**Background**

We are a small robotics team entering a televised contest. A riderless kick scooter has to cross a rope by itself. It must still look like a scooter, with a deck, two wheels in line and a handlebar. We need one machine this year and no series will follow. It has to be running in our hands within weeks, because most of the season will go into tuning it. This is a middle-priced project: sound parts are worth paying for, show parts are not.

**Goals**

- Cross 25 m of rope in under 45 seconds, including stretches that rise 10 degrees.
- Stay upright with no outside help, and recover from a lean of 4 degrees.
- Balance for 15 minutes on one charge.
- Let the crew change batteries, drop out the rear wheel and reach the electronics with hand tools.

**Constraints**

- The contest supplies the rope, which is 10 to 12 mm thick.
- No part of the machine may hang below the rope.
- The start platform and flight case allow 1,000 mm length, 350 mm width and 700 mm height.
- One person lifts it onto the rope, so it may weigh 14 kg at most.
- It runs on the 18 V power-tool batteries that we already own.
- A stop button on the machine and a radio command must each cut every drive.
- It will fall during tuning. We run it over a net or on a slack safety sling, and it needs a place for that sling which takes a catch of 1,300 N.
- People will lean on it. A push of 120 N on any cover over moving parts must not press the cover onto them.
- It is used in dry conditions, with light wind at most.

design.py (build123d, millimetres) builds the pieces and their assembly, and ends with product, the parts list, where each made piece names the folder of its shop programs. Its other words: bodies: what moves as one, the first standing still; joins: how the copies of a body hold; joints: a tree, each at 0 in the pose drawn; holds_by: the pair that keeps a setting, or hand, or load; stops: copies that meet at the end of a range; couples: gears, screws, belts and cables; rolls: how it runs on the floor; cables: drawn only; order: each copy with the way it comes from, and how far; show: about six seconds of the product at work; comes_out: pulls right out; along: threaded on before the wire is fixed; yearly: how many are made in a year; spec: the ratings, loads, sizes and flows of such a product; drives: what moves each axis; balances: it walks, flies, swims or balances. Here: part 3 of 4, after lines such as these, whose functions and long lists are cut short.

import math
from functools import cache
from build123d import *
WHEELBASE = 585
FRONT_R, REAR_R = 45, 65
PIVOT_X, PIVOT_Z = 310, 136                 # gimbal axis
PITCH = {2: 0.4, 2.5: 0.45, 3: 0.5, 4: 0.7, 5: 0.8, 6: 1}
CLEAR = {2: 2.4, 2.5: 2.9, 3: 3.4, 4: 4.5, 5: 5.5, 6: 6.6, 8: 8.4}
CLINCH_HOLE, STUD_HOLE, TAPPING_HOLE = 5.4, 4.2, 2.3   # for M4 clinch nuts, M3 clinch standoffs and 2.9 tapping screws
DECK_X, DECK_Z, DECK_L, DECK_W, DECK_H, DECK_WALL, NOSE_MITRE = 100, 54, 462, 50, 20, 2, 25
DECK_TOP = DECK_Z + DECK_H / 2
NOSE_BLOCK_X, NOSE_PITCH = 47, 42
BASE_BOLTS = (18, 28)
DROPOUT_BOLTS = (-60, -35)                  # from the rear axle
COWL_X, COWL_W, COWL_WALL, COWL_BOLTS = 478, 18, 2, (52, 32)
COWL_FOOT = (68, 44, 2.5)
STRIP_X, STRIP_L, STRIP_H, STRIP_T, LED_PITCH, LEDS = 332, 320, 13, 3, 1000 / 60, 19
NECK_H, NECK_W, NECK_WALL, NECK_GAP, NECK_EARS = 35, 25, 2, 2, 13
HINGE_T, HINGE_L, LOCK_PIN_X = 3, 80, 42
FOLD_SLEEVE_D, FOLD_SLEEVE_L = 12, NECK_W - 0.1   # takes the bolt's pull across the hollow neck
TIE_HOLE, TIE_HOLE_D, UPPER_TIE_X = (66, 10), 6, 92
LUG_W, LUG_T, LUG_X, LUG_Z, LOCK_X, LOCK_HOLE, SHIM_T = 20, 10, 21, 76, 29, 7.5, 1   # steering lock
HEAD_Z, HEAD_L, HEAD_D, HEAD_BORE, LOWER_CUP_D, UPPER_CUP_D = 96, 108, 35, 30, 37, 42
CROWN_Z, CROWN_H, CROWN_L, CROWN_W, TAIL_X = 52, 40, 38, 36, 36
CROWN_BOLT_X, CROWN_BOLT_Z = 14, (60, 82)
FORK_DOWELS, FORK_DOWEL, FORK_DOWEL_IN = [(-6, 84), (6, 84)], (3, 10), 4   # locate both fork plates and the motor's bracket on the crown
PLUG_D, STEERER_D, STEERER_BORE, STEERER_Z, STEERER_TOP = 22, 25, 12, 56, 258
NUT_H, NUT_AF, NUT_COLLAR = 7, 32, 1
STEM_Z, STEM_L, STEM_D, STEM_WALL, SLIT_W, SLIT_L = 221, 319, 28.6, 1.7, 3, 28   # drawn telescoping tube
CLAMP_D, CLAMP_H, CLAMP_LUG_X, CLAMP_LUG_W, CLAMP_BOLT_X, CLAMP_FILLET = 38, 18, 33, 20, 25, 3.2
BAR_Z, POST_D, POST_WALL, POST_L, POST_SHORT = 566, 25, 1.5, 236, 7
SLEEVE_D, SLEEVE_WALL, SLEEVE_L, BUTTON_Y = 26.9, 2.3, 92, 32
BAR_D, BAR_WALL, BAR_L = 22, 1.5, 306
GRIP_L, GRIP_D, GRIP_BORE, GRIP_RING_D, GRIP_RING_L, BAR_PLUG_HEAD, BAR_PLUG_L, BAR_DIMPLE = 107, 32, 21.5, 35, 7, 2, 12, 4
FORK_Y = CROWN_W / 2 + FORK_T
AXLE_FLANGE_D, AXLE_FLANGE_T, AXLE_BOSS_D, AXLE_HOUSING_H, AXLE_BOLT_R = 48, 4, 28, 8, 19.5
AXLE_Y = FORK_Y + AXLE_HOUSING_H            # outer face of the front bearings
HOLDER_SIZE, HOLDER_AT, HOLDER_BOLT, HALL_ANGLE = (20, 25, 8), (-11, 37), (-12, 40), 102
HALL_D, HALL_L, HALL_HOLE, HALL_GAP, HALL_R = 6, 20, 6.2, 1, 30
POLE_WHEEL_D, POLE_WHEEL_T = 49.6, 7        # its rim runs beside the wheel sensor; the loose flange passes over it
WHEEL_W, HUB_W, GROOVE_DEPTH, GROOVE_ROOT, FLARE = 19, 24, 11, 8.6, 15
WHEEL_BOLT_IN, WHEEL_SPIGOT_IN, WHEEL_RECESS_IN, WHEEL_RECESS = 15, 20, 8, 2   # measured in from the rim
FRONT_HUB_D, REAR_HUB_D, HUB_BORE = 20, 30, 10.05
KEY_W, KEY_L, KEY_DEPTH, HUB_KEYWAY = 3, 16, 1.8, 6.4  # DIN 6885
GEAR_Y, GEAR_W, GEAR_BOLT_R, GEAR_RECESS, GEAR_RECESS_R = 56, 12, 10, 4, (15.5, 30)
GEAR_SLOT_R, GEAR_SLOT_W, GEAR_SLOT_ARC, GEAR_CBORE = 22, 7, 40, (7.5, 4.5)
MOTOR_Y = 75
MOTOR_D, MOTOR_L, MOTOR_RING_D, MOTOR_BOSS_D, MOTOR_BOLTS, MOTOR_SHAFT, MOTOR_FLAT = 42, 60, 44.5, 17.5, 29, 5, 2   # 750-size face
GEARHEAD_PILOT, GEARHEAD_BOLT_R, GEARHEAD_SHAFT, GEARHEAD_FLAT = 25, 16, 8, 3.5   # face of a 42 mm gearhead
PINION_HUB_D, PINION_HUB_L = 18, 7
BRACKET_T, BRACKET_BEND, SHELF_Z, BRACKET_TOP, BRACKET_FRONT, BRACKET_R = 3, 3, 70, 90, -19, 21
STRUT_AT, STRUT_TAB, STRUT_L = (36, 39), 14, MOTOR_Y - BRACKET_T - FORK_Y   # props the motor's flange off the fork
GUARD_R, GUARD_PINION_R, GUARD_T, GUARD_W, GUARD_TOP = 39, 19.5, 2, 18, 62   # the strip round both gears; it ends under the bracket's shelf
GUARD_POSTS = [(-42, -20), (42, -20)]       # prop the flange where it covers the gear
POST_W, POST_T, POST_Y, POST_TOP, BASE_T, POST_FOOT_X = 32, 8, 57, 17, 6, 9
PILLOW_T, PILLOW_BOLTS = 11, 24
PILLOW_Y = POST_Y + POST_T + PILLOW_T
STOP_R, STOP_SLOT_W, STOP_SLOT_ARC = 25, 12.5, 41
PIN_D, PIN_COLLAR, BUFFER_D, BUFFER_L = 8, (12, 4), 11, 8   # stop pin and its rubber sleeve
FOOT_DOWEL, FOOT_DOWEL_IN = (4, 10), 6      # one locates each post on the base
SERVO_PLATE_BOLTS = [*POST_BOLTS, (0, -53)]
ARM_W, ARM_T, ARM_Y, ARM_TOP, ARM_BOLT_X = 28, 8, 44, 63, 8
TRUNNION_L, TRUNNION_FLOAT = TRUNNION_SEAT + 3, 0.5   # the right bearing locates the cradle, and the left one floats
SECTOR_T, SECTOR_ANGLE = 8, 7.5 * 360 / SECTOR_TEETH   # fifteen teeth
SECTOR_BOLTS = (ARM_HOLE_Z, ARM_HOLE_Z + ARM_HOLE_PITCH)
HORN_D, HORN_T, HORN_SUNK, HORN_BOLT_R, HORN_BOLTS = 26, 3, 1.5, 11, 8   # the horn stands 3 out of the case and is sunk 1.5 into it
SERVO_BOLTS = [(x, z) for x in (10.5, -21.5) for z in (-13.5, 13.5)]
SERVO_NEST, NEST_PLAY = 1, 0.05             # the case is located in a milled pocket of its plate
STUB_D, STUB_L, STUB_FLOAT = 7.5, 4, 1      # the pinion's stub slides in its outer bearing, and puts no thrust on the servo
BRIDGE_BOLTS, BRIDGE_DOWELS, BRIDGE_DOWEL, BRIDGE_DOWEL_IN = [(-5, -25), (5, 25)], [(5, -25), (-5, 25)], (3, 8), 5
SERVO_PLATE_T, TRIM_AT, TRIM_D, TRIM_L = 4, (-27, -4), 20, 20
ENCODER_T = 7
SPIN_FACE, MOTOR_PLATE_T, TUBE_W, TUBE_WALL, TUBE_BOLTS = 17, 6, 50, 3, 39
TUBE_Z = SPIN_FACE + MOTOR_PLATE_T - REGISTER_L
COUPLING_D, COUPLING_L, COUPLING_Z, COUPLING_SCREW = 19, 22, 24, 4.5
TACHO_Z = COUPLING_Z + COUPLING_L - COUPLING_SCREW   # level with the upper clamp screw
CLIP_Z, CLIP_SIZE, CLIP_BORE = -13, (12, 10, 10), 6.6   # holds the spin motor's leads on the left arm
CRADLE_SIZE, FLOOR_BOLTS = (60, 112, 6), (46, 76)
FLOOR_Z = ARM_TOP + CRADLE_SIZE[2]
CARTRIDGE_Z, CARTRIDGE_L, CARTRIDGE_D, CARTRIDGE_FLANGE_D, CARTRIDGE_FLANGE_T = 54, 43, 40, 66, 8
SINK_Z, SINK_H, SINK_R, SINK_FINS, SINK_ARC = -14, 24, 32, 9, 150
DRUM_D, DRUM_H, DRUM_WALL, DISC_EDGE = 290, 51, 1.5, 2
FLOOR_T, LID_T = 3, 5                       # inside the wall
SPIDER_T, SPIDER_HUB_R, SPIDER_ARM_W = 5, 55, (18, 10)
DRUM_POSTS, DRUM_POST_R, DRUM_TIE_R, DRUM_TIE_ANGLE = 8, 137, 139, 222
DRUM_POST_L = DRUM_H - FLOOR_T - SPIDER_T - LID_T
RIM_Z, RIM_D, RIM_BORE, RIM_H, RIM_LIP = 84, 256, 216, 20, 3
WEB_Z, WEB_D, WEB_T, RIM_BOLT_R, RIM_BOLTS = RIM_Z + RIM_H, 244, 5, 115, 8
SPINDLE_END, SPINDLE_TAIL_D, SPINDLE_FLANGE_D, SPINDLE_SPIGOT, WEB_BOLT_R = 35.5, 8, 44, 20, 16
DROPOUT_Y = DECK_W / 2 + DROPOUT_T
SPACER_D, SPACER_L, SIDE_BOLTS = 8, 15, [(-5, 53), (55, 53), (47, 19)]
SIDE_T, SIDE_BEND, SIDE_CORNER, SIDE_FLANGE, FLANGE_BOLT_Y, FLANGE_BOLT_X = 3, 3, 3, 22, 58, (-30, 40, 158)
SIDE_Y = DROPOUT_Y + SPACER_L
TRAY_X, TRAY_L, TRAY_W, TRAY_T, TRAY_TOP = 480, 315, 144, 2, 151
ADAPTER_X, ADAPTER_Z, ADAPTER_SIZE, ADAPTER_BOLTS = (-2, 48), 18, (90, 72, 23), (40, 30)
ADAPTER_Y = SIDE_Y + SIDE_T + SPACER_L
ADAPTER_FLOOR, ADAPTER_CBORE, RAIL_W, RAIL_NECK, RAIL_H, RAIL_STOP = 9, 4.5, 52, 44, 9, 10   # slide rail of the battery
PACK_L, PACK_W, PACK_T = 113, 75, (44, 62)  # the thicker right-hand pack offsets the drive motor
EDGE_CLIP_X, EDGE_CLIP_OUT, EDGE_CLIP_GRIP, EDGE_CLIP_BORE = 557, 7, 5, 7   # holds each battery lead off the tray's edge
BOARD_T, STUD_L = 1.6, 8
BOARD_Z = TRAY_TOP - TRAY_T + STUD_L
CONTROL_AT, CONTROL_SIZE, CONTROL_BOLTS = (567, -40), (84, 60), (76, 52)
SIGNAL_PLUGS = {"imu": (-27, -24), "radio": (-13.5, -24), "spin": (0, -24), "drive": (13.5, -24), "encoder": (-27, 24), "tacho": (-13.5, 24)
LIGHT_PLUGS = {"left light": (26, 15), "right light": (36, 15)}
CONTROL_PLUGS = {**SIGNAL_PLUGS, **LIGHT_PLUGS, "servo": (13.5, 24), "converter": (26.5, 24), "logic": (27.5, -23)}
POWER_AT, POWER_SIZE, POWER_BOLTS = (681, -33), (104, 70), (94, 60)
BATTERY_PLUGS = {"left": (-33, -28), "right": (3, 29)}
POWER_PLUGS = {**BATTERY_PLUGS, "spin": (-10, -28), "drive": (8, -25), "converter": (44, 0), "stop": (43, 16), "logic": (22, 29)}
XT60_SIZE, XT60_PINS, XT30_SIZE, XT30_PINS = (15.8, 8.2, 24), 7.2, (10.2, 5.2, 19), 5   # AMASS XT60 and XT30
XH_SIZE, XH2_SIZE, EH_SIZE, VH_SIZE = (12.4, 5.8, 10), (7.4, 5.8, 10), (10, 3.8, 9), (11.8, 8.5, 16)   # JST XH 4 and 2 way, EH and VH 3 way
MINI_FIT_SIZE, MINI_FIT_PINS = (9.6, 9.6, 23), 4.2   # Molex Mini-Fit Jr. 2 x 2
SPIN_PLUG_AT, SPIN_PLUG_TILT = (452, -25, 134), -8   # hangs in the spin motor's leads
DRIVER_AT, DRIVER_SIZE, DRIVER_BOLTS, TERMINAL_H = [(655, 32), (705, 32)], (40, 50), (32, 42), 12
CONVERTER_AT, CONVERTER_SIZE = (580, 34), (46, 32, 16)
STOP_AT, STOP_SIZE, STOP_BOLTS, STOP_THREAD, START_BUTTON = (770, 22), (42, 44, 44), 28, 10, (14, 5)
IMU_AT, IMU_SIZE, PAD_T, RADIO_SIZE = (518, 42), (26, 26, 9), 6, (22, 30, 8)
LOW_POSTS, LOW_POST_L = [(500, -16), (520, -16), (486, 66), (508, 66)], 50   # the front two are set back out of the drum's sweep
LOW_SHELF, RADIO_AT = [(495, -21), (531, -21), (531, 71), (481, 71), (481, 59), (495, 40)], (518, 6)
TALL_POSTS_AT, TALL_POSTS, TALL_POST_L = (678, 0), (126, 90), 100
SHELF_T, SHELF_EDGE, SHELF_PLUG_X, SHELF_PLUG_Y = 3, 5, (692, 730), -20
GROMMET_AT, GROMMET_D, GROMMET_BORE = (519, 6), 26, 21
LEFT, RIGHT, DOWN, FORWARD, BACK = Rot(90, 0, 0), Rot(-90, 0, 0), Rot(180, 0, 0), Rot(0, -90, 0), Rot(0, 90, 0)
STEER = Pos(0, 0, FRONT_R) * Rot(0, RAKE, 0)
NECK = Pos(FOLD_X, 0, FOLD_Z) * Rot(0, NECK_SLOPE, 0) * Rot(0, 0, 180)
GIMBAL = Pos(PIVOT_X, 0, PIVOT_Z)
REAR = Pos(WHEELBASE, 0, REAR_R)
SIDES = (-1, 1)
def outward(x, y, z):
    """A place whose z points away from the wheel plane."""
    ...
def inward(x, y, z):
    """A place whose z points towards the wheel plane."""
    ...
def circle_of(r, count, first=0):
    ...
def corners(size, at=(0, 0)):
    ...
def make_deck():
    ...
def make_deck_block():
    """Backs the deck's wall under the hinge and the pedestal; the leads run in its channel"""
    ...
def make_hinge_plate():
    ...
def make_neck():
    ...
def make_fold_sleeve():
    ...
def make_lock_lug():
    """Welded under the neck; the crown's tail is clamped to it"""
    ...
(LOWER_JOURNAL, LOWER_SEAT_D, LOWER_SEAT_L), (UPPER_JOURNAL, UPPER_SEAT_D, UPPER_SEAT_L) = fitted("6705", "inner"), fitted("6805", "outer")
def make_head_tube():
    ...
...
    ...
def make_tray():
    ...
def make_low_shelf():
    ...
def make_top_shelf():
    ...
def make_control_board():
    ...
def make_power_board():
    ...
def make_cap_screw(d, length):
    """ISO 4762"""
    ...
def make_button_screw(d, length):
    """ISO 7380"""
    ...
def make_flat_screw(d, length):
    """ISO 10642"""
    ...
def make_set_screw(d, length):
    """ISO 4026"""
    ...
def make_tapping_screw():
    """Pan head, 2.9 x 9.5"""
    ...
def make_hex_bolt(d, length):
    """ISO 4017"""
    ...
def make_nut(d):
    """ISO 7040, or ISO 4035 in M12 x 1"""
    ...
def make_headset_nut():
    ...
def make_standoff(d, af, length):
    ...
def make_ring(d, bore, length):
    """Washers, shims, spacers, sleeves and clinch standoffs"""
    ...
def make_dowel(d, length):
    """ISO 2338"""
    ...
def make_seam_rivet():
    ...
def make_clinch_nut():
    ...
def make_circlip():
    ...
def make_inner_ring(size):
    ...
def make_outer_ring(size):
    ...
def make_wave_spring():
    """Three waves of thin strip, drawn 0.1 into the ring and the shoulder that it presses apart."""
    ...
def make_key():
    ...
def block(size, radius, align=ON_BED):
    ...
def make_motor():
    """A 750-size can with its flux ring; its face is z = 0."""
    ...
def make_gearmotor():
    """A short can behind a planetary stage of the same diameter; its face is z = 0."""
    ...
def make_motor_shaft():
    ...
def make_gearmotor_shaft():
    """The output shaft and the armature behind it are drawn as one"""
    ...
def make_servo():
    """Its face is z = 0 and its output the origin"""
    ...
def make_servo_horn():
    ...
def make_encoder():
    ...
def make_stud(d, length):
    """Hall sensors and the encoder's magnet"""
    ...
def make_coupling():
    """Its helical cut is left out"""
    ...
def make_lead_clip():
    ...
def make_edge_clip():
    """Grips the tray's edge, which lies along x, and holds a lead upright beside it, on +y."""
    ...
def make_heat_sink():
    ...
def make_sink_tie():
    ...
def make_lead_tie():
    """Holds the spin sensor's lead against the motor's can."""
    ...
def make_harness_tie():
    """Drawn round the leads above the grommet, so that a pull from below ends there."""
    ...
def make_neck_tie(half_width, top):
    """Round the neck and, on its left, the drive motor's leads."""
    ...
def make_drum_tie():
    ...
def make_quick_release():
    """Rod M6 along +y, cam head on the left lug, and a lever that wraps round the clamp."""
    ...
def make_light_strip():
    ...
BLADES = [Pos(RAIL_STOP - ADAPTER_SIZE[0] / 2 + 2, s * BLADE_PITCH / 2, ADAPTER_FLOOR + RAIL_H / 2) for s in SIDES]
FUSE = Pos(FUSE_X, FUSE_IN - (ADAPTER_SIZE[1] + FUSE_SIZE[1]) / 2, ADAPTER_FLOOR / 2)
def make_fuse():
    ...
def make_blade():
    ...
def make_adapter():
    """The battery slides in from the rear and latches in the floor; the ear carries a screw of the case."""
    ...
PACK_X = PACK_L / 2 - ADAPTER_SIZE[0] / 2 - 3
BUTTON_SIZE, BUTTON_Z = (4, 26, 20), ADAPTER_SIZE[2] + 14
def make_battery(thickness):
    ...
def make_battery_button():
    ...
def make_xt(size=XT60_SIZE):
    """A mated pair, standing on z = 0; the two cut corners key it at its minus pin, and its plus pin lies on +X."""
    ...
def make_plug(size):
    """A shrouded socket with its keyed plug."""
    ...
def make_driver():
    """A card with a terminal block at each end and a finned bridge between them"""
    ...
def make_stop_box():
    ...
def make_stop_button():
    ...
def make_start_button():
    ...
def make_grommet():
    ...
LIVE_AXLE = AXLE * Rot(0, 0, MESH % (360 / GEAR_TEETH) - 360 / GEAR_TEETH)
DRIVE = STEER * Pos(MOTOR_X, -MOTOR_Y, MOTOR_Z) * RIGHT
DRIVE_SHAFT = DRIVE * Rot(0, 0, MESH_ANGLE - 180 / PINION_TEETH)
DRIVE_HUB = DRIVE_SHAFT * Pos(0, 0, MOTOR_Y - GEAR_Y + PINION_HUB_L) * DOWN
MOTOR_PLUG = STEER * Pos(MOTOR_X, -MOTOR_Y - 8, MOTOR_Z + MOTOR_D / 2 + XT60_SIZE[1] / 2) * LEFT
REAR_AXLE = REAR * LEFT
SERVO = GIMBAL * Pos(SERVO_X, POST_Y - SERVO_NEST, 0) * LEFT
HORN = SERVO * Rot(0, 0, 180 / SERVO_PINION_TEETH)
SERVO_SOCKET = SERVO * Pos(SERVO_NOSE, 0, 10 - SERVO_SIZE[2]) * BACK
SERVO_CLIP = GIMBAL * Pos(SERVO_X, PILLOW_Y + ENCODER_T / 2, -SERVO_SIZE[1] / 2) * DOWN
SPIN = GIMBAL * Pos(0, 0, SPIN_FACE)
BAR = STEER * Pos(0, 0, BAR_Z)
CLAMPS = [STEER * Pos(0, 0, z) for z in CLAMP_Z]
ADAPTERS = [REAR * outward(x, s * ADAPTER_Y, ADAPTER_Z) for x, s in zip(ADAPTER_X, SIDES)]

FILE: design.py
ARM_OUT, POST_OUT, BOARD_TOP, TRAY_UNDER = ARM_Y + ARM_T, POST_Y + POST_T, BOARD_Z + BOARD_T, TRAY_TOP - TRAY_T
LOW_SHELF_Z, TOP_SHELF_Z = TRAY_TOP + LOW_POST_L, TRAY_TOP + TALL_POST_L
SHELF_PLUG_Z = TOP_SHELF_Z + SHELF_T + XT60_SIZE[0] / 2
WHEEL_HALL_Y, TACHO_X = WHEEL_W / 2 + HALL_GAP, COUPLING_D / 2 + HALL_GAP
STUB = SERVO * Pos(0, 0, HORN_T + STUB_SHOULDER + STUB_FLOAT)
TIE_Z = -50                                 # of the lead tie, from the spin motor's face
power_plug = lambda name: (POWER_AT[0] + POWER_PLUGS[name][0], POWER_AT[1] + POWER_PLUGS[name][1])
control_plug = lambda name: (CONTROL_AT[0] + CONTROL_PLUGS[name][0], CONTROL_AT[1] + CONTROL_PLUGS[name][1])
DRIVE_PLUG = Pos(*power_plug("drive"), BOARD_TOP + XT60_SIZE[1] / 2) * BACK * Rot(0, 0, 90)   # lies on the board and points aft
SPIN_PLUG = Pos(*SPIN_PLUG_AT) * Rot(0, SPIN_PLUG_TILT, 0) * FORWARD
INLET, SHELF_PLUG = Rot(0, 0, 180), LEFT * Rot(0, 0, -90)   # plus lies ahead on the battery inlets, and below on the shelf
SPIDER_Z, WALL_Z = FLOOR_Z + FLOOR_T, FLOOR_Z + DISC_EDGE

if __name__ == "__main__":
    assembly = Compound(children=[
        Pos(DECK_X, 0, DECK_Z) * make_deck(),  # Deck-1
        *[Pos(x, 0, DECK_TOP - DECK_WALL) * make_deck_block() for x in (DECK_X + NOSE_BLOCK_X, PIVOT_X)],  # Deck block
        *[outward(x, y, DECK_Z) * make_button_screw(4, 10) for y in (-DECK_W / 2, DECK_W / 2) for x in (DECK_X + NOSE_BLOCK_X + s * NOSE_PITCH / 2 for s in SIDES)],  # Nose screw
        *[NECK * Pos(0, y, 0) * LEFT * make_hinge_plate() for y in (NECK_W / 2 + HINGE_T, -NECK_W / 2)],  # Hinge plate
        NECK * make_neck(),  # Neck-1
        *[NECK * Pos(x, FOLD_SLEEVE_L / 2, 0) * LEFT * make_fold_sleeve() for x in (0, LOCK_PIN_X)],  # Fold sleeve
        STEER * Pos(0, 0, HEAD_Z) * make_head_tube(),  # Head tube-1
        STEER * Pos(LUG_X, 0, LUG_Z + LUG_T / 2) * make_lock_lug(),  # Lock lug-1
        *[NECK * outward(x, NECK_W / 2 + HINGE_T, 0) * make_button_screw(6, 40) for x in (0, LOCK_PIN_X)],  # Fold bolt
        *[NECK * outward(x, -NECK_W / 2 - HINGE_T, 0) * make_nut(6) for x in (0, LOCK_PIN_X)],  # Fold nut
        NECK * Pos(TIE_HOLE[0], 0, 0) * Location(Plane.YZ) * make_neck_tie(NECK_W / 2 + HINGE_T, TIE_HOLE[1] - 0.5),  # Lower neck tie-1
        NECK * Pos(UPPER_TIE_X, 0, 0) * Location(Plane.YZ) * make_neck_tie(NECK_W / 2, NECK_H / 2),  # Upper neck tie-1
        Pos(COWL_X, 0, DECK_TOP) * make_cowl(),  # Cowl-1
        *[Pos(x, y, DECK_TOP + COWL_FOOT[2]) * make_tapping_screw() for x, y in corners(COWL_BOLTS, (COWL_X, 0))],  # Cowl screw
        *[outward(STRIP_X, s * DECK_W / 2, DECK_Z) * make_light_strip() for s in SIDES],  # Light strip

        STEER * Pos(0, 0, HEAD_Z) * make_outer_ring("6705"),  # Lower headset outer ring-1
        STEER * Pos(0, 0, HEAD_Z) * make_inner_ring("6705"),  # Lower headset inner ring-1
        STEER * Pos(0, 0, HEAD_Z + HEAD_L - UPPER_SEAT_L) * make_outer_ring("6805"),  # Upper headset outer ring-1
        STEER * Pos(0, 0, HEAD_Z + HEAD_L - UPPER_SEAT_L) * make_inner_ring("6805"),  # Upper headset inner ring-1
        STEER * Pos(0, 0, CROWN_Z) * make_crown(),  # Crown-1
        STEER * make_steerer(),  # Steerer-1
        *[STEER * Pos(-CROWN_L / 2, 0, z) * FORWARD * make_button_screw(5, 16) for z in CROWN_BOLT_Z],  # Steerer screw
        *[STEER * outward(x, s * (CROWN_W / 2 - FORK_DOWEL_IN), z) * make_dowel(*FORK_DOWEL) for s in SIDES for x, z in FORK_DOWELS],  # Fork dowel
        *[STEER * Pos(0, 0, HEAD_Z + HEAD_L + k * (NUT_H + NUT_COLLAR)) * DOWN * Rot(0, 0, 20 * k) * make_headset_nut() for k in (1, 2)],  # Headset nut
        STEER * Pos(LOCK_X, 0, CROWN_Z) * DOWN * make_ring(15, 5.3, 2),  # Lock washer-1
        STEER * Pos(LOCK_X, 0, CROWN_Z - 2) * DOWN * make_hex_bolt(5, 35),  # Lock screw-1
        STEER * Pos(LOCK_X, 0, TAIL_TOP) * make_ring(15, 5.3, SHIM_T),  # Lock shim-1
        STEER * Pos(0, 0, STEM_Z) * make_stem(),  # Stem-1
        *[at * make_stem_clamp() for at in CLAMPS],  # Stem clamp
        CLAMPS[0] * outward(-CLAMP_BOLT_X, -CLAMP_LUG_W / 2, CLAMP_H / 2) * make_cap_screw(6, 30),  # Clamp bolt-1
        CLAMPS[1] * Pos(0, 0, CLAMP_H / 2) * make_quick_release(),  # Quick release-1
        *[at * outward(-CLAMP_BOLT_X, CLAMP_LUG_W / 2, CLAMP_H / 2) * make_nut(6) for at in CLAMPS],  # Clamp nut
        BAR * Pos(0, 0, -POST_L) * make_bar_post(),  # Bar post-1
        BAR * Pos(0, SLEEVE_L / 2, 0) * LEFT * make_bar_sleeve(),  # Bar sleeve-1
        BAR * Pos(0, BAR_L / 2, 0) * LEFT * make_handlebar(),  # Handlebar-1
        *[BAR * Pos(-SLEEVE_D / 2, s * BUTTON_Y, 0) * FORWARD * make_tapping_screw() for s in SIDES],  # Bar screw
        *[BAR * inward(0, s * (BAR_L / 2 + BAR_PLUG_HEAD), 0) * make_grip() for s in SIDES],  # Grip
        *[BAR * outward(0, s * BAR_L / 2, 0) * make_bar_plug() for s in SIDES],  # Bar plug

        *[STEER * Pos(0, y, 0) * LEFT * make_fork_plate() for y in (-CROWN_W / 2, FORK_Y)],  # Fork plate
        *[STEER * outward(x, s * FORK_Y, z) * make_button_screw(4, 12) for s, bolts in ((-1, CROWN_BOLTS[:2]), (1, CROWN_BOLTS)) for x, z in bolts],  # Fork screw
        *[STEER * outward(0, s * FORK_Y, 0) * make_axle_housing() for s in SIDES],  # Axle housing
        *[STEER * outward(x, s * (FORK_Y + AXLE_FLANGE_T), z) * make_cap_screw(3, 8) for s in SIDES for x, z in circle_of(AXLE_BOLT_R, 4)],  # Axle housing screw
        *[inward(0, s * AXLE_Y, FRONT_R) * make_outer_ring("6900") for s in SIDES],  # Front outer ring
        *[inward(0, s * AXLE_Y, FRONT_R) * make_inner_ring("6900") for s in SIDES],  # Front inner ring
        LIVE_AXLE * make_front_axle(),  # Front axle-1
        LIVE_AXLE * Pos(FRONT_BORE / 2 - KEY_DEPTH, 0, 0) * make_key(),  # Axle key-1
        *[outward(0, s * HUB_W / 2, FRONT_R) * make_front_spacer() for s in SIDES],  # Front spacer
        outward(0, AXLE_Y, FRONT_R) * make_nut(8),  # Front axle nut-1
        LIVE_AXLE * make_front_wheel(),  # Front wheel-1
        LIVE_AXLE * make_front_liner(),  # Front liner-1
        LIVE_AXLE * make_front_flange(),  # Front flange-1
        *[LIVE_AXLE * Pos(x, y, FLANGE_FACE) * make_button_screw(3, 12) for x, y in circle_of(FRONT_R - WHEEL_BOLT_IN, 6)],  # Front wheel screw
        LIVE_AXLE * Pos(0, 0, FLANGE_FACE - 1) * make_ring(POLE_WHEEL_D, FRONT_HUB_D + 0.1, POLE_WHEEL_T),  # Pole wheel-1
        LIVE_AXLE * Pos(0, 0, GEAR_Y) * make_drive_gear(),  # Drive gear-1
        *[LIVE_AXLE * Pos(x, y, GEAR_Y + GEAR_W - GEAR_CBORE[1]) * make_cap_screw(4, 16) for x, y in circle_of(GEAR_BOLT_R, 4)],  # Gear screw
        STEER * make_motor_bracket(),  # Motor bracket-1
        *[STEER * outward(x, -FORK_Y - BRACKET_T, z) * make_cap_screw(4, 16) for x, z in CROWN_BOLTS[2:]],  # Bracket screw
        STEER * outward(STRUT_AT[0], -FORK_Y, STRUT_AT[1]) * make_standoff(4, 7, STRUT_L),  # Motor strut-1
        STEER * inward(STRUT_AT[0], -CROWN_W / 2, STRUT_AT[1]) * make_button_screw(4, 12),  # Strut screw-1
        STEER * outward(STRUT_AT[0], -MOTOR_Y, STRUT_AT[1]) * make_button_screw(4, 12),  # Strut screw-2
        STEER * outward(0, GUARD_W + BRACKET_T - MOTOR_Y, 0) * make_gear_guard(),  # Gear guard-1
        *[STEER * outward(x, -FORK_Y, z) * make_standoff(4, 7, STRUT_L) for x, z in GUARD_POSTS],  # Guard post
        *[STEER * place(x, y, z) * make_button_screw(4, 12) for place, y in ((inward, -CROWN_W / 2), (outward, -MOTOR_Y)) for x, z in GUARD_POSTS],  # Guard screw
        DRIVE * make_gearmotor(),  # Drive motor-1
        DRIVE_SHAFT * make_gearmotor_shaft(),  # Drive armature-1
        *[DRIVE * Pos(x, y, BRACKET_T) * make_button_screw(3, 8) for x, y in circle_of(GEARHEAD_BOLT_R, 4, 45)],  # Drive motor screw
        DRIVE_HUB * make_drive_pinion(),  # Drive pinion-1
        DRIVE_HUB * Pos(GEARHEAD_FLAT + 5, 0, PINION_HUB_L / 2) * BACK * make_set_screw(4, 5),  # Pinion set screw-1
        MOTOR_PLUG * make_xt(),  # Motor plug-1
        STEER * outward(0, -FORK_Y, 0) * make_sensor_holder(),  # Sensor holder-1
        STEER * outward(HOLDER_BOLT[0], -FORK_Y - HOLDER_SIZE[2], HOLDER_BOLT[1]) * make_button_screw(4, 12),  # Holder screw-1
        STEER * outward(HALL_AT[0], -WHEEL_HALL_Y, HALL_AT[1]) * make_stud(HALL_D, HALL_L),  # Wheel sensor-1

        REAR_AXLE * make_rear_wheel(),  # Rear wheel-1
        REAR_AXLE * make_rear_liner(),  # Rear liner-1
        REAR_AXLE * make_rear_flange(),  # Rear flange-1
        *[REAR_AXLE * Pos(x, y, FLANGE_FACE) * make_button_screw(3, 12) for x, y in circle_of(REAR_R - WHEEL_BOLT_IN, 6)],  # Rear wheel screw
        *[REAR * inward(0, s * HUB_W / 2, 0) * make_outer_ring("608") for s in SIDES],  # Rear outer ring
        *[REAR * inward(0, s * HUB_W / 2, 0) * make_inner_ring("608") for s in SIDES],  # Rear inner ring
        REAR_AXLE * Pos(0, 0, REAR_SEAT_L - HUB_W / 2) * make_hub_spacer(),  # Hub spacer-1
        *[REAR * outward(0, s * HUB_W / 2, 0) * make_rear_spacer() for s in SIDES],  # Rear spacer
        REAR * outward(0, -DROPOUT_Y, 0) * make_hex_bolt(8, 70),  # Rear axle-1
        REAR * outward(0, DROPOUT_Y, 0) * make_nut(8),  # Rear axle nut-1
        *[REAR * Pos(0, y, 0) * LEFT * make_dropout() for y in (-DECK_W / 2, DROPOUT_Y)],  # Dropout
        *[outward(WHEELBASE + x, s * DROPOUT_Y, DECK_Z) * make_button_screw(5, 14) for s in SIDES for x in DROPOUT_BOLTS],  # Dropout screw

        *[inward(WHEELBASE + x, s * (DECK_W / 2 - DECK_WALL), DECK_Z) * make_nut(5) for s in SIDES for x in DROPOUT_BOLTS],  # Dropout nut
        *[REAR * inward(x, s * DECK_W / 2, z) * make_clinch_nut() for s in SIDES for x, z in SIDE_BOLTS],  # Dropout clinch nut
        *[REAR * outward(x, s * DROPOUT_Y, z) * make_ring(SPACER_D, CLEAR[4], SPACER_L) for s in SIDES for x, z in SIDE_BOLTS],  # Side spacer
        REAR * Pos(0, -SIDE_Y, 0) * make_left_side_plate(),  # Left side plate-1
        REAR * Pos(0, SIDE_Y, 0) * make_right_side_plate(),  # Right side plate-1
        *[REAR * outward(x, s * (SIDE_Y + SIDE_T), z) * make_button_screw(4, 25) for s in SIDES for x, z in SIDE_BOLTS],  # Side screw
        *[REAR * inward(x, s * SIDE_Y, z) * make_clinch_nut() for s, holes in zip(SIDES, ADAPTER_HOLES) for x, z in holes],  # Adapter clinch nut
        *[REAR * inward(x, s * ADAPTER_Y, z) * make_ring(SPACER_D, CLEAR[4], SPACER_L) for s, holes in zip(SIDES, ADAPTER_HOLES) for x, z in holes],  # Adapter spacer
        *[at * make_adapter() for at in ADAPTERS],  # Battery adapter
        *[at * blade * make_blade() for at in ADAPTERS for blade in BLADES],  # Adapter blade
        *[at * FUSE * make_fuse() for at in ADAPTERS],  # Battery fuse
        *[at * Pos(x, y, ADAPTER_FLOOR - ADAPTER_CBORE) * make_button_screw(4, 25) for at in ADAPTERS for x, y in corners(ADAPTER_BOLTS)],  # Adapter screw
        ADAPTERS[0] * make_battery(PACK_T[0]),  # Left battery-1
        ADAPTERS[0] * Pos(PACK_X - PACK_L / 2, 0, BUTTON_Z) * make_battery_button(),  # Left battery button-1
        ADAPTERS[1] * make_battery(PACK_T[1]),  # Right battery-1
        ADAPTERS[1] * Pos(PACK_X - PACK_L / 2, 0, BUTTON_Z) * make_battery_button(),  # Right battery button-1

        Pos(PIVOT_X, 0, DECK_TOP) * make_pedestal_base(),  # Pedestal base-1
        *[Pos(x, y, DECK_TOP + BASE_T) * make_button_screw(5, 20) for x, y in corners(BASE_BOLTS, (PIVOT_X, 0))],  # Base screw
        GIMBAL * Pos(0, -POST_Y, 0) * LEFT * make_left_post(),  # Left post-1
        GIMBAL * Pos(0, POST_OUT, 0) * LEFT * make_right_post(),  # Right post-1
        *[Pos(PIVOT_X + x, y, DECK_TOP) * DOWN * make_cap_screw(4, 16) for x, y in POST_FEET],  # Post screw
        *[Pos(PIVOT_X + x, y, DECK_TOP + BASE_T + FOOT_DOWEL_IN) * DOWN * make_dowel(*FOOT_DOWEL) for x, y in FOOT_DOWELS],  # Post dowel
        *[GIMBAL * outward(0, s * POST_OUT, 0) * make_gimbal_housing() for s in SIDES],  # Gimbal housing
        *[GIMBAL * outward(x, -PILLOW_Y, z) * make_cap_screw(3, 16) for x, z in corners((PILLOW_BOLTS, PILLOW_BOLTS))],  # Left housing screw
        *[GIMBAL * outward(x, PILLOW_Y + ENCODER_T, z) * make_cap_screw(3, 25) for x, z in corners((PILLOW_BOLTS, PILLOW_BOLTS))],  # Right housing screw
        *[GIMBAL * inward(0, s * PILLOW_Y, 0) * make_outer_ring("6000") for s in SIDES],  # Gimbal outer ring
        *[GIMBAL * inward(0, s * PILLOW_Y, 0) * make_inner_ring("6000") for s in SIDES],  # Gimbal inner ring
        *[GIMBAL * outward(0, y, 0) * make_circlip() for y in (-PILLOW_Y - TRUNNION_FLOAT, PILLOW_Y)],  # Circlip
        GIMBAL * outward(0, PILLOW_Y, 0) * make_encoder(),  # Gimbal encoder-1
        GIMBAL * outward(0, ARM_OUT + TRUNNION_L, 0) * make_stud(6, 2),  # Encoder magnet-1
        *[GIMBAL * inward(0, s * POST_Y, -STOP_R) * make_stop_pin() for s in SIDES],  # Stop pin
        *[GIMBAL * inward(0, s * (POST_Y - PIN_COLLAR[1]), -STOP_R) * make_ring(BUFFER_D, PIN_D - 0.4, BUFFER_L) for s in SIDES],  # Buffer
        *[GIMBAL * outward(0, s * POST_OUT, -STOP_R) * make_button_screw(4, 20) for s in SIDES],  # Stop pin screw
        GIMBAL * Pos(0, POST_Y, 0) * LEFT * make_servo_plate(),  # Servo plate-1
        *[GIMBAL * outward(x, POST_OUT, z) * make_button_screw(4, 12) for x, z in SERVO_PLATE_BOLTS],  # Servo plate screw
        *[GIMBAL * outward(TRIM_AT[0], POST_Y + k * TRIM_L, TRIM_AT[1]) * make_trim_weight() for k in (0, 1)],  # Trim weight
        GIMBAL * outward(TRIM_AT[0], POST_Y + 2 * TRIM_L, TRIM_AT[1]) * make_cap_screw(5, 45),  # Trim screw-1
        SERVO * make_servo(),  # Servo case-1
        HORN * make_servo_horn(),  # Servo horn-1
        SERVO_SOCKET * make_plug(EH_SIZE),  # Servo socket-1
        SERVO_CLIP * make_lead_clip(),  # Servo clip-1
        *[SERVO * Pos(x, y, SERVO_PLATE_T - SERVO_NEST) * make_cap_screw(2.5, 8) for x, y in SERVO_BOLTS],  # Servo screw
        HORN * Pos(0, 0, HORN_T) * make_servo_pinion(),  # Servo pinion-1
        *[HORN * Pos(x, y, HORN_T + SERVO_TEETH[1]) * make_cap_screw(2.5, 20) for x, y in circle_of(HORN_BOLT_R, HORN_BOLTS)],  # Horn screw
        STUB * make_inner_ring("625"),  # Pinion inner ring-1
        STUB * make_outer_ring("625"),  # Pinion outer ring-1
        STUB * make_pinion_bridge(),  # Pinion bridge-1
        *[STUB * Pos(x, y, BRIDGE_DOWEL_IN - BRIDGE_LEG) * DOWN * make_dowel(*BRIDGE_DOWEL) for x, y in BRIDGE_DOWELS],  # Bridge dowel
        *[SERVO * Pos(x, y, -SERVO_NEST) * DOWN * make_button_screw(4, 12) for x, y in BRIDGE_BOLTS],  # Bridge screw

        *[GIMBAL * Pos(0, y, 0) * LEFT * make_cradle_arm() for y in (-ARM_Y, ARM_OUT)],  # Cradle arm
        GIMBAL * outward(0, -ARM_OUT, 0) * make_left_trunnion(),  # Left trunnion-1
        GIMBAL * outward(0, ARM_OUT, 0) * make_right_trunnion(),  # Right trunnion-1
        GIMBAL * inward(0, ARM_Y, 0) * make_sector(),  # Sector-1
        *[GIMBAL * inward(0, ARM_Y - SECTOR_T, z) * make_button_screw(5, 16) for z in SECTOR_BOLTS],  # Sector screw
        GIMBAL * inward(0, -ARM_Y, CLIP_Z) * make_lead_clip(),  # Lead clip-1
        *[GIMBAL * inward(0, y, 0) * make_ring(15, 5.3, 1.2) for y in (-ARM_Y, ARM_Y - SECTOR_T)],  # Trunnion washer
        *[GIMBAL * inward(0, y, 0) * make_button_screw(5, 12) for y in (1.2 - ARM_Y, ARM_Y - SECTOR_T - 1.2)],  # Trunnion screw
        GIMBAL * Pos(0, 0, ARM_TOP) * make_cradle_plate(),  # Cradle plate-1
        *[GIMBAL * Pos(x, y, FLOOR_Z) * make_flat_screw(4, 16) for x, y in ARM_BOLTS],  # Arm screw
        GIMBAL * Pos(0, 0, TUBE_Z) * make_motor_tube(),  # Motor tube-1
        SPIN * make_motor_plate(),  # Motor plate-1
        *[SPIN * Pos(x, y, 0) * DOWN * make_cap_screw(4, 60) for x, y in corners((TUBE_BOLTS, TUBE_BOLTS))],  # Tie screw
        SPIN * make_motor(),  # Spin motor-1
        SPIN * make_motor_shaft(),  # Spin armature-1
        *[SPIN * Pos(s * MOTOR_BOLTS / 2, 0, MOTOR_PLATE_T) * make_button_screw(4, 10) for s in SIDES],  # Spin motor screw
        GIMBAL * Pos(0, 0, SINK_Z) * make_heat_sink(),  # Heat sink-1
        GIMBAL * Pos(0, 0, SINK_Z + 8) * Rot(0, 0, 180) * make_sink_tie(),  # Sink tie-1
        SPIN * Pos(0, 0, TIE_Z) * make_lead_tie(),  # Lead tie-1
        GIMBAL * Pos(TACHO_X, 0, TACHO_Z) * BACK * make_stud(HALL_D, HALL_L),  # Spin sensor-1
        GIMBAL * Pos(0, 0, COUPLING_Z) * make_coupling(),  # Coupling-1
        GIMBAL * make_spindle_housing(),  # Spindle housing-1
        *[GIMBAL * Pos(0, 0, z) * make_outer_ring("6002") for z in (CARTRIDGE_Z, CARTRIDGE_TOP - SPINDLE_SEAT_L)],  # Spindle outer ring
        *[GIMBAL * Pos(0, 0, z) * make_inner_ring("6002") for z in (CARTRIDGE_Z, CARTRIDGE_TOP - SPINDLE_SEAT_L)],  # Spindle inner ring
        GIMBAL * Pos(0, 0, CARTRIDGE_Z + SPINDLE_SEAT_L) * make_spindle_spacer(),  # Spindle spacer-1
        GIMBAL * Pos(0, 0, WAVE_Z) * make_wave_spring(),  # Wave spring-1
        GIMBAL * make_spindle(),  # Spindle-1
        GIMBAL * Pos(0, 0, CARTRIDGE_Z) * DOWN * make_nut(12),  # Spindle nut-1
        GIMBAL * Pos(0, 0, WEB_Z) * make_flywheel_web(),  # Flywheel web-1
        GIMBAL * Pos(0, 0, RIM_Z) * make_flywheel_rim(),  # Flywheel rim-1
        *[GIMBAL * Pos(x, y, WEB_Z + WEB_T) * make_flat_screw(5, 10) for x, y in circle_of(WEB_BOLT_R, 4)],  # Web screw
        *[GIMBAL * Pos(x, y, WEB_Z + WEB_T) * make_flat_screw(5, 16) for x, y in circle_of(RIM_BOLT_R, RIM_BOLTS)],  # Rim screw
        GIMBAL * Pos(0, 0, FLOOR_Z) * make_drum_floor(),  # Drum floor-1
        GIMBAL * Pos(0, 0, SPIDER_Z) * make_drum_spider(),  # Drum spider-1
        *[GIMBAL * Pos(x, y, SPIDER_Z + SPIDER_T) * make_button_screw(4, 14) for x, y in corners(FLOOR_BOLTS)],  # Floor screw
        *[GIMBAL * Pos(x, y, SPIDER_Z + SPIDER_T) * make_standoff(4, 7, DRUM_POST_L) for x, y in circle_of(DRUM_POST_R, DRUM_POSTS)],  # Drum post
        GIMBAL * Pos(0, 0, WALL_Z) * make_drum_wall(),  # Drum wall-1
        *[GIMBAL * Pos(0, 0, WALL_Z) * at * make_seam_rivet() for at in SEAM_RIVETS],  # Seam rivet
        GIMBAL * Pos(0, 0, FLOOR_Z + DRUM_H) * DOWN * make_drum_lid(),  # Drum lid-1
        *[GIMBAL * Pos(x, y, FLOOR_Z) * DOWN * make_button_screw(4, 20) for x, y in circle_of(DRUM_POST_R, DRUM_POSTS)],  # Drum post screw
        *[GIMBAL * Pos(x, y, FLOOR_Z + DRUM_H) * make_button_screw(4, 12) for x, y in circle_of(DRUM_POST_R, DRUM_POSTS)],  # Lid screw
        GIMBAL * Pos(0, 0, FLOOR_Z) * Rot(0, 0, DRUM_TIE_ANGLE) * LEFT * make_drum_tie(),  # Drum tie-1

        Pos(TRAY_X, 0, TRAY_TOP) * make_tray(),  # Tray-1
        *[Pos(x, y, TRAY_TOP) * make_clinch_nut() for x, y in FLANGE_BOLTS],  # Tray clinch nut
        *[Pos(x, y, TRAY_UNDER - SIDE_T) * DOWN * make_button_screw(4, 8) for x, y in FLANGE_BOLTS],  # Tray screw
        *[Pos(EDGE_CLIP_X, s * TRAY_W / 2, TRAY_TOP - TRAY_T / 2) * Rot(0, 0, 90 - 90 * s) * make_edge_clip() for s in SIDES],  # Edge clip
        Pos(*GROMMET_AT, TRAY_TOP) * make_grommet(),  # Grommet-1
        Pos(*GROMMET_AT, TRAY_TOP + 3.8) * Rot(0, 0, 180) * make_harness_tie(),  # Harness tie-1
        *[Pos(x, y, TRAY_UNDER) * make_ring(STUD_HOLE, 3, STUD_L) for x, y in STUDS],  # Board standoff
        *[Pos(x, y, BOARD_TOP) * make_button_screw(3, 8) for x, y in STUDS],  # Board screw
        Pos(*CONTROL_AT, BOARD_Z) * make_control_board(),  # Control board-1
        *[Pos(*control_plug(name), BOARD_TOP) * make_plug(XH_SIZE) for name in SIGNAL_PLUGS],  # Signal plug
        *[Pos(*control_plug(name), BOARD_TOP) * make_plug(XH2_SIZE) for name in LIGHT_PLUGS],  # Light plug
        Pos(*control_plug("servo"), BOARD_TOP) * make_plug(EH_SIZE),  # Servo plug-1
        Pos(*POWER_AT, BOARD_Z) * make_power_board(),  # Power board-1
        *[Pos(*power_plug(name), BOARD_TOP) * INLET * make_xt() for name in BATTERY_PLUGS],  # Battery plug
        *[at * make_xt() for at in (Pos(*power_plug("spin"), BOARD_TOP), DRIVE_PLUG)],  # Power plug
        *[Pos(*at("converter"), BOARD_TOP) * make_xt(XT30_SIZE) for at in (control_plug, power_plug)],  # Converter plug
        Pos(*power_plug("stop"), BOARD_TOP) * make_plug(MINI_FIT_SIZE),  # Stop plug-1
        SPIN_PLUG * make_xt(),  # Spin plug-1
        *[Pos(*at("logic"), BOARD_TOP) * make_plug(VH_SIZE) for at in (control_plug, power_plug)],  # Logic plug
        *[Pos(*at, BOARD_Z) * make_driver() for at in DRIVER_AT],  # Motor driver
        Pos(*CONVERTER_AT, TRAY_TOP) * block(CONVERTER_SIZE, 3),  # Converter-1
        Pos(*IMU_AT, TRAY_TOP) * block((*IMU_SIZE[:2], PAD_T), 2),  # Damping pad-1
        Pos(*IMU_AT, TRAY_TOP + PAD_T) * block(IMU_SIZE, 2),  # Inertial sensor-1
        Pos(*STOP_AT, TRAY_TOP) * make_stop_box(),  # Stop switch-1
        Pos(STOP_AT[0] + STOP_SIZE[0] / 2, STOP_AT[1], TRAY_TOP + STOP_SIZE[2] / 2) * BACK * make_stop_button(),  # Stop button-1
        outward(STOP_AT[0], STOP_AT[1] + STOP_SIZE[1] / 2, TRAY_TOP + STOP_SIZE[2] / 2) * make_start_button(),  # Start button-1
        *[Pos(x, y, TRAY_UNDER) * DOWN * make_button_screw(4, 10) for x, y in STOP_HOLES],  # Stop screw
        *[Pos(x, y, TRAY_TOP) * make_standoff(3, 6, LOW_POST_L) for x, y in TRAY_POSTS[:4]],  # Low post
        *[Pos(x, y, TRAY_TOP) * make_standoff(3, 6, TALL_POST_L) for x, y in TRAY_POSTS[4:]],  # Tall post
        *[Pos(x, y, TRAY_UNDER) * DOWN * make_flat_screw(3, 8) for x, y in TRAY_POSTS],  # Tray post screw
        Pos(0, 0, LOW_SHELF_Z) * make_low_shelf(),  # Low shelf-1
        Pos(*TALL_POSTS_AT, TOP_SHELF_Z) * make_top_shelf(),  # Top shelf-1
        *[Pos(x, y, z + SHELF_T) * make_cap_screw(3, 10) for (x, y), z in zip(TRAY_POSTS, [LOW_SHELF_Z] * 4 + [TOP_SHELF_Z] * 4)],  # Shelf screw
        Pos(*RADIO_AT, LOW_SHELF_Z + SHELF_T) * block(RADIO_SIZE, 2),  # Receiver-1
        *[Pos(x, SHELF_PLUG_Y, SHELF_PLUG_Z) * SHELF_PLUG * make_xt() for x in SHELF_PLUG_X],  # Shelf plug
    ])


# ================================================================ the product
AL, SHEET_AL, STEEL = "aluminium 6061-T6", "aluminium 5052-H32", "steel C45"
BRIGHT, SATIN, BLACK, DARK = "polished aluminium", "aluminium", "black anodised", "blackened steel"
PIECES, COUNT = {}, {}
BODIES = {name: [] for name in ("frame", "fork", "handlebar", "front wheel", "drive rotor", "rear wheel", "cradle", "servo output", "flywheel")}


def copies(piece, first=1, last=None):
    return [f"{piece}-{k}" for k in range(first, (last or COUNT[piece]) + 1)]


def enter(piece, count, body, entry):
    PIECES[piece], COUNT[piece] = entry, count
    BODIES[body] += copies(piece)


def made(body, material, finish, pieces, **more):
    for piece, count in pieces.items():
        enter(piece, count, body, {"folder": piece.lower().replace(" ", "_"), "material": material, "finish": finish, **more})


def bought(body, name, pieces, **more):
    for piece, count in pieces.items():
        enter(piece, count, body, {"bought": name, **more})


def thread(d, start, end, male=False, pitch=None):
    return {"male": male, "d": d, "pitch": pitch or PITCH[d], "from": list(start), "to": list(end)}


def tapped_at(d, places, top, bottom):
    return [thread(d, (x, y, top), (x, y, bottom)) for x, y in places]


made("frame", AL, BRIGHT, {"Deck": 1, "Hinge plate": 2, "Neck": 1, "Head tube": 1, "Lock lug": 1})
made("frame", AL, SATIN, {"Deck block": 2, "Pedestal base": 1, "Left post": 1, "Right post": 1, "Gimbal housing": 2, "Pinion bridge": 1, "Fold sleeve": 2, "Rear spacer": 2, "Hub spacer": 1})
made("frame", AL, BLACK, {"Dropout": 2})
made("frame", SHEET_AL, BLACK, {"Left side plate": 1, "Right side plate": 1, "Tray": 1})
made("frame", "mild steel S235", DARK, {"Servo plate": 1})
made("frame", "free-cutting steel 11SMnPb30", DARK, {"Trim weight": 2, "Stop pin": 2})
made("frame", "PA12", "#a9a4a0 plastic", {"Cowl": 1})
made("frame", "acrylic", "clear", {"Low shelf": 1, "Top shelf": 1})
made("frame", "FR4", "#1c5a34 plastic", {"Control board": 1, "Power board": 1})
made("fork", AL, BRIGHT, {"Stem": 1, "Stem clamp": 2, "Crown": 1})
made("fork", AL, SATIN, {"Fork plate": 2, "Axle housing": 2})
made("fork", SHEET_AL, SATIN, {"Motor bracket": 1, "Gear guard": 1})
made("fork", "aluminium 7075-T6", SATIN, {"Steerer": 1})
made("fork", "PA12", "#2f6fc8 plastic", {"Sensor holder": 1})
made("handlebar", AL, BRIGHT, {"Bar post": 1, "Bar sleeve": 1, "Handlebar": 1})
made("handlebar", "foam", "#e8961e rubber", {"Grip": 2})
made("handlebar", "acetal (POM)", "black plastic", {"Bar plug": 2})
made("front wheel", AL, SATIN, {"Front wheel": 1, "Front flange": 1, "Front spacer": 2})
made("front wheel", "rubber NR", "#9a8a80 rubber", {"Front liner": 1})
made("front wheel", STEEL, "steel", {"Front axle": 1})
made("front wheel", "brass C360", "brass", {"Drive gear": 1})
made("drive rotor", STEEL, "steel", {"Drive pinion": 1})
made("rear wheel", AL, SATIN, {"Rear wheel": 1, "Rear flange": 1})
made("rear wheel", "rubber NR", "#9a8a80 rubber", {"Rear liner": 1})
made("servo output", STEEL, "steel", {"Servo pinion": 1})
made("cradle", AL, SATIN, {"Cradle arm": 2, "Cradle plate": 1, "Motor tube": 1, "Motor plate": 1, "Spindle housing": 1, "Drum spider": 1})
made("cradle", STEEL, "steel", {"Sector": 1})
made("cradle", "stainless steel 303", "steel", {"Left trunnion": 1, "Right trunnion": 1})   # leaves the encoder magnet's field alone
made("cradle", "PC", "#e2cdbf clear plastic", {"Drum lid": 1})
made("cradle", "PC", "#e2cdbf translucent plastic", {"Drum floor": 1, "Drum wall": 1})
made("flywheel", STEEL, "steel", {"Spindle": 1})
made("flywheel", AL, SATIN, {"Flywheel web": 1, "Spindle spacer": 1})
made("flywheel", "structural steel S355", "steel", {"Flywheel rim": 1})

# Screws in metal take medium thread locker, those at polycarbonate, acrylic or PA12 a nylon patch; the names are the plain ones
for body, standard in {
    "frame": {"ISO7380 M3x8": {"Board screw": 16}, "ISO10642 M3x8": {"Tray post screw": 8}, "ISO7380 M4x8": {"Tray screw": 6}, "ISO2338 3x8": {"Bridge dowel": 2}, "ISO2338 4x10": {"Post dowel": 2},
              "ISO7380 M4x10": {"Nose screw": 4, "Stop screw": 2}, "ISO7380 M4x12": {"Servo plate screw": 3, "Bridge screw": 2}, "ISO7380 M4x20": {"Stop pin screw": 2},
              "ISO7380 M4x25": {"Side screw": 6, "Adapter screw": 8}, "ISO7380 M5x14": {"Dropout screw": 4}, "ISO7380 M5x20": {"Base screw": 4},
              "ISO7380 M6x40": {"Fold bolt": 2}, "ISO4762 M2.5x8": {"Servo screw": 4}, "ISO4762 M3x10": {"Shelf screw": 8},
              "ISO4762 M3x16": {"Left housing screw": 4}, "ISO4762 M3x25": {"Right housing screw": 4}, "ISO4762 M5x45": {"Trim screw": 1},
              "ISO4017 M5x35": {"Lock screw": 1}, "ISO4017 M8x70": {"Rear axle": 1}, "ISO4762 M4x16": {"Post screw": 4},
              "ISO7040 M5": {"Dropout nut": 4}, "ISO7040 M6": {"Fold nut": 2}, "ISO7040 M8": {"Rear axle nut": 1},
              "TAPPING 2.9x9.5": {"Cowl screw": 4}, "STANDOFF M3x8": {"Board standoff": 16},
              "CLINCH M4": {"Dropout clinch nut": 6, "Adapter clinch nut": 8, "Tray clinch nut": 6},
              "BEARING 6805": {"Upper headset outer ring": 1}, "BEARING 6000": {"Gimbal outer ring": 2}, "BEARING 608": {"Rear inner ring": 2},
              "BEARING 625": {"Pinion outer ring": 1}},
    "fork": {"ISO7380 M3x8": {"Drive motor screw": 4}, "ISO2338 3x10": {"Fork dowel": 4}, "ISO7380 M4x12": {"Fork screw": 6, "Holder screw": 1, "Strut screw": 2, "Guard screw": 4}, "ISO7380 M5x16": {"Steerer screw": 2},
             "ISO4762 M3x8": {"Axle housing screw": 8}, "ISO4762 M4x16": {"Bracket screw": 2}, "ISO4762 M6x30": {"Clamp bolt": 1},
             "ISO7040 M6": {"Clamp nut": 2}, "BEARING 6805": {"Upper headset inner ring": 1}, "BEARING 6900": {"Front outer ring": 2}},
    "handlebar": {"TAPPING 2.9x9.5": {"Bar screw": 2}},
    "front wheel": {"ISO7380 M3x12": {"Front wheel screw": 6}, "ISO4762 M4x16": {"Gear screw": 4}, "ISO7040 M8": {"Front axle nut": 1}, "BEARING 6900": {"Front inner ring": 2}},
    "drive rotor": {"ISO4026 M4x5": {"Pinion set screw": 1}},
    "rear wheel": {"ISO7380 M3x12": {"Rear wheel screw": 6}, "BEARING 608": {"Rear outer ring": 2}},
    "servo output": {"ISO4762 M2.5x20": {"Horn screw": HORN_BOLTS}, "BEARING 625": {"Pinion inner ring": 1}},
    "cradle": {"ISO7380 M4x10": {"Spin motor screw": 2}, "ISO7380 M4x12": {"Lid screw": 8}, "ISO7380 M4x14": {"Floor screw": 4},
               "ISO7380 M4x20": {"Drum post screw": 8}, "ISO7380 M5x12": {"Trunnion screw": 2},
               "ISO7380 M5x16": {"Sector screw": 2}, "ISO10642 M4x16": {"Arm screw": 4}, "ISO4762 M4x60": {"Tie screw": 4}, "MAGNET 6x2": {"Encoder magnet": 1},
               "BEARING 6000": {"Gimbal inner ring": 2}, "BEARING 6002": {"Spindle outer ring": 2}},
    "flywheel": {"ISO10642 M5x10": {"Web screw": 4}, "ISO10642 M5x16": {"Rim screw": 8}, "ISO4035 M12x1": {"Spindle nut": 1}, "BEARING 6002": {"Spindle inner ring": 2}},
}.items():
    for name, pieces in standard.items():
        bought(body, name, pieces)
for piece, entry in PIECES.items():
    if entry.get("bought", "").startswith(("ISO", "TAPPING")):
        entry["finish"] = DARK if piece in ("Gear screw", "Trim screw", "Shelf screw", "Holder screw", "Axle housing screw") else "zinc steel"

MOTOR_UNIT = "brushed DC motor RS-755, 18 V 60 W, 6000 rpm free, 0.12 N m rated, 0.4 N m at 15 A"
GEARMOTOR_UNIT = "brushed DC motor 42 mm with an 8:1 planetary gearhead, 18 V 35 W, 750 rpm free, 0.5 N m rated at 2.6 A, 1 N m at 5 A"
SERVO_UNIT = "geared bus servo XM540-W270 with absolute encoder, 12 V 53 W, 2.1 N m rated, 10.6 N m stalled, 30 rpm"
BATTERIES = [f"power-tool lithium battery 18 V {ah} Ah with protection circuit and thermistor" for ah in (2, 6)]
ADAPTER_UNIT = "power-tool battery adapter 18 V 30 A with fuse holder and leads"
STOP_UNIT = "latching emergency stop switch, 2 NC, and start button, 1 NO, in a box, 24 V 3 A"
MOTOR_FACE = tapped_at(4, [(s * MOTOR_BOLTS / 2, 0) for s in SIDES], 0, -7)
STEEL_PART, NYLON = {"material": "steel", "finish": "steel"}, {"material": "PA6", "finish": "white plastic"}
bought("fork", GEARMOTOR_UNIT, {"Drive motor": 1}, material="steel", finish="zinc steel", grams=355, threads=tapped_at(3, circle_of(GEARHEAD_BOLT_R, 4, 45), 0, -7))
bought("drive rotor", GEARMOTOR_UNIT, {"Drive armature": 1}, grams=25, **STEEL_PART)
bought("cradle", MOTOR_UNIT, {"Spin motor": 1}, material="steel", finish="zinc steel", grams=306, threads=MOTOR_FACE)
bought("flywheel", MOTOR_UNIT, {"Spin armature": 1}, grams=14, **STEEL_PART)
bought("frame", SERVO_UNIT, {"Servo case": 1}, material="aluminium", finish="dark grey paint", grams=154, threads=tapped_at(2.5, SERVO_BOLTS, 0, -6))
bought("frame", SERVO_UNIT, {"Servo socket": 1}, grams=1, **NYLON)
bought("servo output", SERVO_UNIT, {"Servo horn": 1}, material="aluminium", finish=SATIN, grams=10, threads=tapped_at(2.5, circle_of(HORN_BOLT_R, HORN_BOLTS), HORN_T, -HORN_SUNK))
bought("frame", "ball bearing 6705, 25 x 32 x 4", {"Lower headset outer ring": 1}, grams=4, **STEEL_PART)
bought("fork", "ball bearing 6705, 25 x 32 x 4", {"Lower headset inner ring": 1}, grams=3, **STEEL_PART)
bought("fork", "headset nut M25 x 1", {"Headset nut": 2}, material="steel", finish="chrome", threads=[thread(STEERER_D, (0, 0, 0), (0, 0, NUT_H + NUT_COLLAR), pitch=1)])
bought("fork", "quick-release clamp bolt M6 x 30 with cam lever", {"Quick release": 1}, material="steel", finish="chrome", grams=35,
       threads=[thread(6, (-CLAMP_BOLT_X, 5, 0), (-CLAMP_BOLT_X, 20, 0), male=True)])
bought("frame", "heavy washer DIN7349 M5", {"Lock washer": 1}, **STEEL_PART)
bought("frame", "laminated shim washer 5.3 x 15 x 1, peeled to the gap", {"Lock shim": 1}, **STEEL_PART)
bought("cradle", "washer ISO7093 M5", {"Trunnion washer": 2}, **STEEL_PART)
bought("cradle", "circlip DIN471 10 x 1", {"Circlip": 2}, material="spring steel", finish=DARK, flexible=True)
bought("front wheel", "parallel key DIN6885 3 x 3 x 16", {"Axle key": 1}, **STEEL_PART)
bought("flywheel", "flexible beam coupling with clamp hubs, 19 x 22, bores 5 and 8", {"Coupling": 1}, material="aluminium", finish=SATIN, grams=14)
bought("frame", "rubber sleeve 7.6 x 11 x 8", {"Buffer": 2}, material="rubber", finish="black rubber")
bought("cradle", "wave spring for a 6002 bearing, 31.5 x 26.5, free height 3, 70 N at 2", {"Wave spring": 1}, material="spring steel", finish=DARK, flexible=True, grams=1)
bought("front wheel", "magnetic pole wheel, 32 poles on its rim, bore 20", {"Pole wheel": 1}, material="PA6", finish="#2f6fc8 plastic", grams=20)
bought("cradle", "RIVET 2x1.5", {"Seam rivet": 2}, material="aluminium", finish=SATIN)
bought("fork", "hexagon standoff M4 x 50", {"Motor strut": 1, "Guard post": 2}, material="aluminium", finish=SATIN, threads=tapped_at(4, [(0, 0)], STRUT_L, 0))
bought("frame", "spacer 8 x 15 for M4", {"Side spacer": 6, "Adapter spacer": 8}, material="aluminium", finish=BLACK)
bought("cradle", "hexagon standoff M4 x 38", {"Drum post": 8}, material="aluminium", finish=SATIN, threads=tapped_at(4, [(0, 0)], DRUM_POST_L, 0))
bought("frame", "hexagon standoff M3 x 50", {"Low post": 4}, material="aluminium", finish=BLACK, threads=tapped_at(3, [(0, 0)], LOW_POST_L, 0))
bought("frame", "hexagon standoff M3 x 100", {"Tall post": 4}, material="aluminium", finish=BLACK, threads=tapped_at(3, [(0, 0)], TALL_POST_L, 0))
bought("cradle", "clip-on finned heat sink for 750-size motors", {"Heat sink": 1}, material="aluminium", finish="#1c7fc4 paint")
bought("frame", "cable tie 3.6", {"Lower neck tie": 1, "Upper neck tie": 1, "Harness tie": 1}, flexible=True, **NYLON)
bought("cradle", "cable tie 3.6", {"Sink tie": 1, "Drum tie": 1}, flexible=True, **NYLON)
bought("cradle", "cable tie 3.6", {"Lead tie": 1}, flexible=True, material="PA6", finish="black plastic")
bought("cradle", "self-adhesive cable clip for a bundle of 6", {"Lead clip": 1}, material="PA6", finish="black plastic")
bought("frame", "self-adhesive cable clip for a bundle of 6", {"Servo clip": 1}, material="PA6", finish="black plastic")
bought("frame", "edge clip for 2 mm sheet and a bundle of 7", {"Edge clip": 2}, material="PA6", finish="black plastic")
bought("frame", "rubber grommet 26 x 21", {"Grommet": 1}, material="rubber", finish="black rubber")
bought("frame", "self-adhesive foam damping pad 26 x 26 x 6", {"Damping pad": 1}, material="foam", finish="#6c7890 rubber")
bought("frame", "self-adhesive LED strip 12 V 3 W, 60 LEDs a metre, cyan", {"Light strip": 2}, material="silicone", finish="#2af0dc plastic", grams=14)
bought("frame", ADAPTER_UNIT, {"Battery adapter": 2}, material="ABS", finish="#0f8f9c plastic", grams=65)
bought("frame", ADAPTER_UNIT, {"Adapter blade": 4}, material="brass", finish="brass")
bought("frame", "mini blade fuse 20 A 32 V", {"Battery fuse": 2}, material="PA6", finish="#e6c32e plastic", grams=1)
for side, battery, grams in zip(("Left", "Right"), BATTERIES, (380, 670)):
    bought("frame", battery, {f"{side} battery": 1}, material="PC", finish="black plastic", grams=grams)
    bought("frame", battery, {f"{side} battery button": 1}, material="PC", finish="#17b0ac plastic", grams=2)
XT60 = {"material": "PA6", "finish": "#e6c32e plastic", "grams": 7}
bought("frame", "XT60 inlet, 30 A: pins on the board, shrouded sleeves on the battery's lead", {"Battery plug": 2}, **XT60)
bought("frame", "XT60 plug and socket, 30 A", {"Power plug": 2, "Shelf plug": 2}, **XT60)   # the sleeves are on the live side
bought("frame", "XT60 plug and socket, 30 A, black", {"Spin plug": 1}, **{**XT60, "finish": "black plastic"})
bought("frame", "XT30 plug and socket, 15 A", {"Converter plug": 2}, **{**XT60, "grams": 2})
bought("fork", "XT60 plug and socket, 30 A", {"Motor plug": 1}, **XT60)   # hangs on the motor's two short leads
bought("frame", "JST XH plug and socket, 4 way, 3 A", {"Signal plug": 7}, grams=1, **NYLON)
bought("frame", "JST XH plug and socket, 2 way, 3 A", {"Light plug": 2}, grams=1, **NYLON)
bought("frame", "JST EH plug and socket, 3 way, 3 A", {"Servo plug": 1}, grams=1, **NYLON)
bought("frame", "JST VH plug and socket, 3 way, 10 A", {"Logic plug": 2}, grams=2, **NYLON)
bought("frame", "Mini-Fit Jr. plug and socket, 2 x 2 way, 9 A", {"Stop plug": 1}, grams=3, material="PA6", finish="black plastic")
bought("frame", "H-bridge motor driver module 6 to 30 V, 20 A, with adjustable current limit", {"Motor driver": 2}, material="FR4", finish="#25303a plastic", grams=28)
bought("frame", "potted DC-DC converter module 18 V to 12 V 5 A", {"Converter": 1}, material="ABS", finish="black plastic", grams=45)

bought("frame", "six-axis inertial sensor module 5 V", {"Inertial sensor": 1}, material="ABS", finish="#c8786e plastic", grams=8)
bought("frame", "radio receiver 2.4 GHz 5 V", {"Receiver": 1}, material="ABS", finish="#e4ddd0 plastic", grams=6)
bought("frame", "magnetic absolute encoder module 5 V", {"Gimbal encoder": 1}, material="aluminium", finish=BLACK, grams=16)
bought("fork", "two-channel Hall encoder head 6 x 20, side-looking, 5 V", {"Wheel sensor": 1}, material="PA6", finish="black plastic", grams=2)
bought("cradle", "Hall gear-tooth sensor 6 x 20, 5 V", {"Spin sensor": 1}, material="PA6", finish="black plastic", grams=2)
bought("frame", STOP_UNIT, {"Stop switch": 1}, material="PC", finish="black plastic", grams=55, threads=tapped_at(4, [(0, s * STOP_BOLTS / 2) for s in SIDES], 0, STOP_THREAD))
bought("frame", STOP_UNIT, {"Stop button": 1}, material="PC", finish="red plastic", grams=6)
bought("frame", STOP_UNIT, {"Start button": 1}, material="PC", finish="green plastic", grams=2)
PIECES["Steerer"]["threads"] = [thread(STEERER_D, (0, 0, STEERER_TOP), (0, 0, THREAD_Z), male=True, pitch=1)]


def join(kind, first, second):
    """Each copy of the first piece to the second's copy of the same side, or to its only one."""
    others = copies(second) if second in COUNT else [second]
    mine = copies(first) if first in COUNT else [first]
    return [[copy, others[k * len(others) // len(mine)], kind] for k, copy in enumerate(mine)]
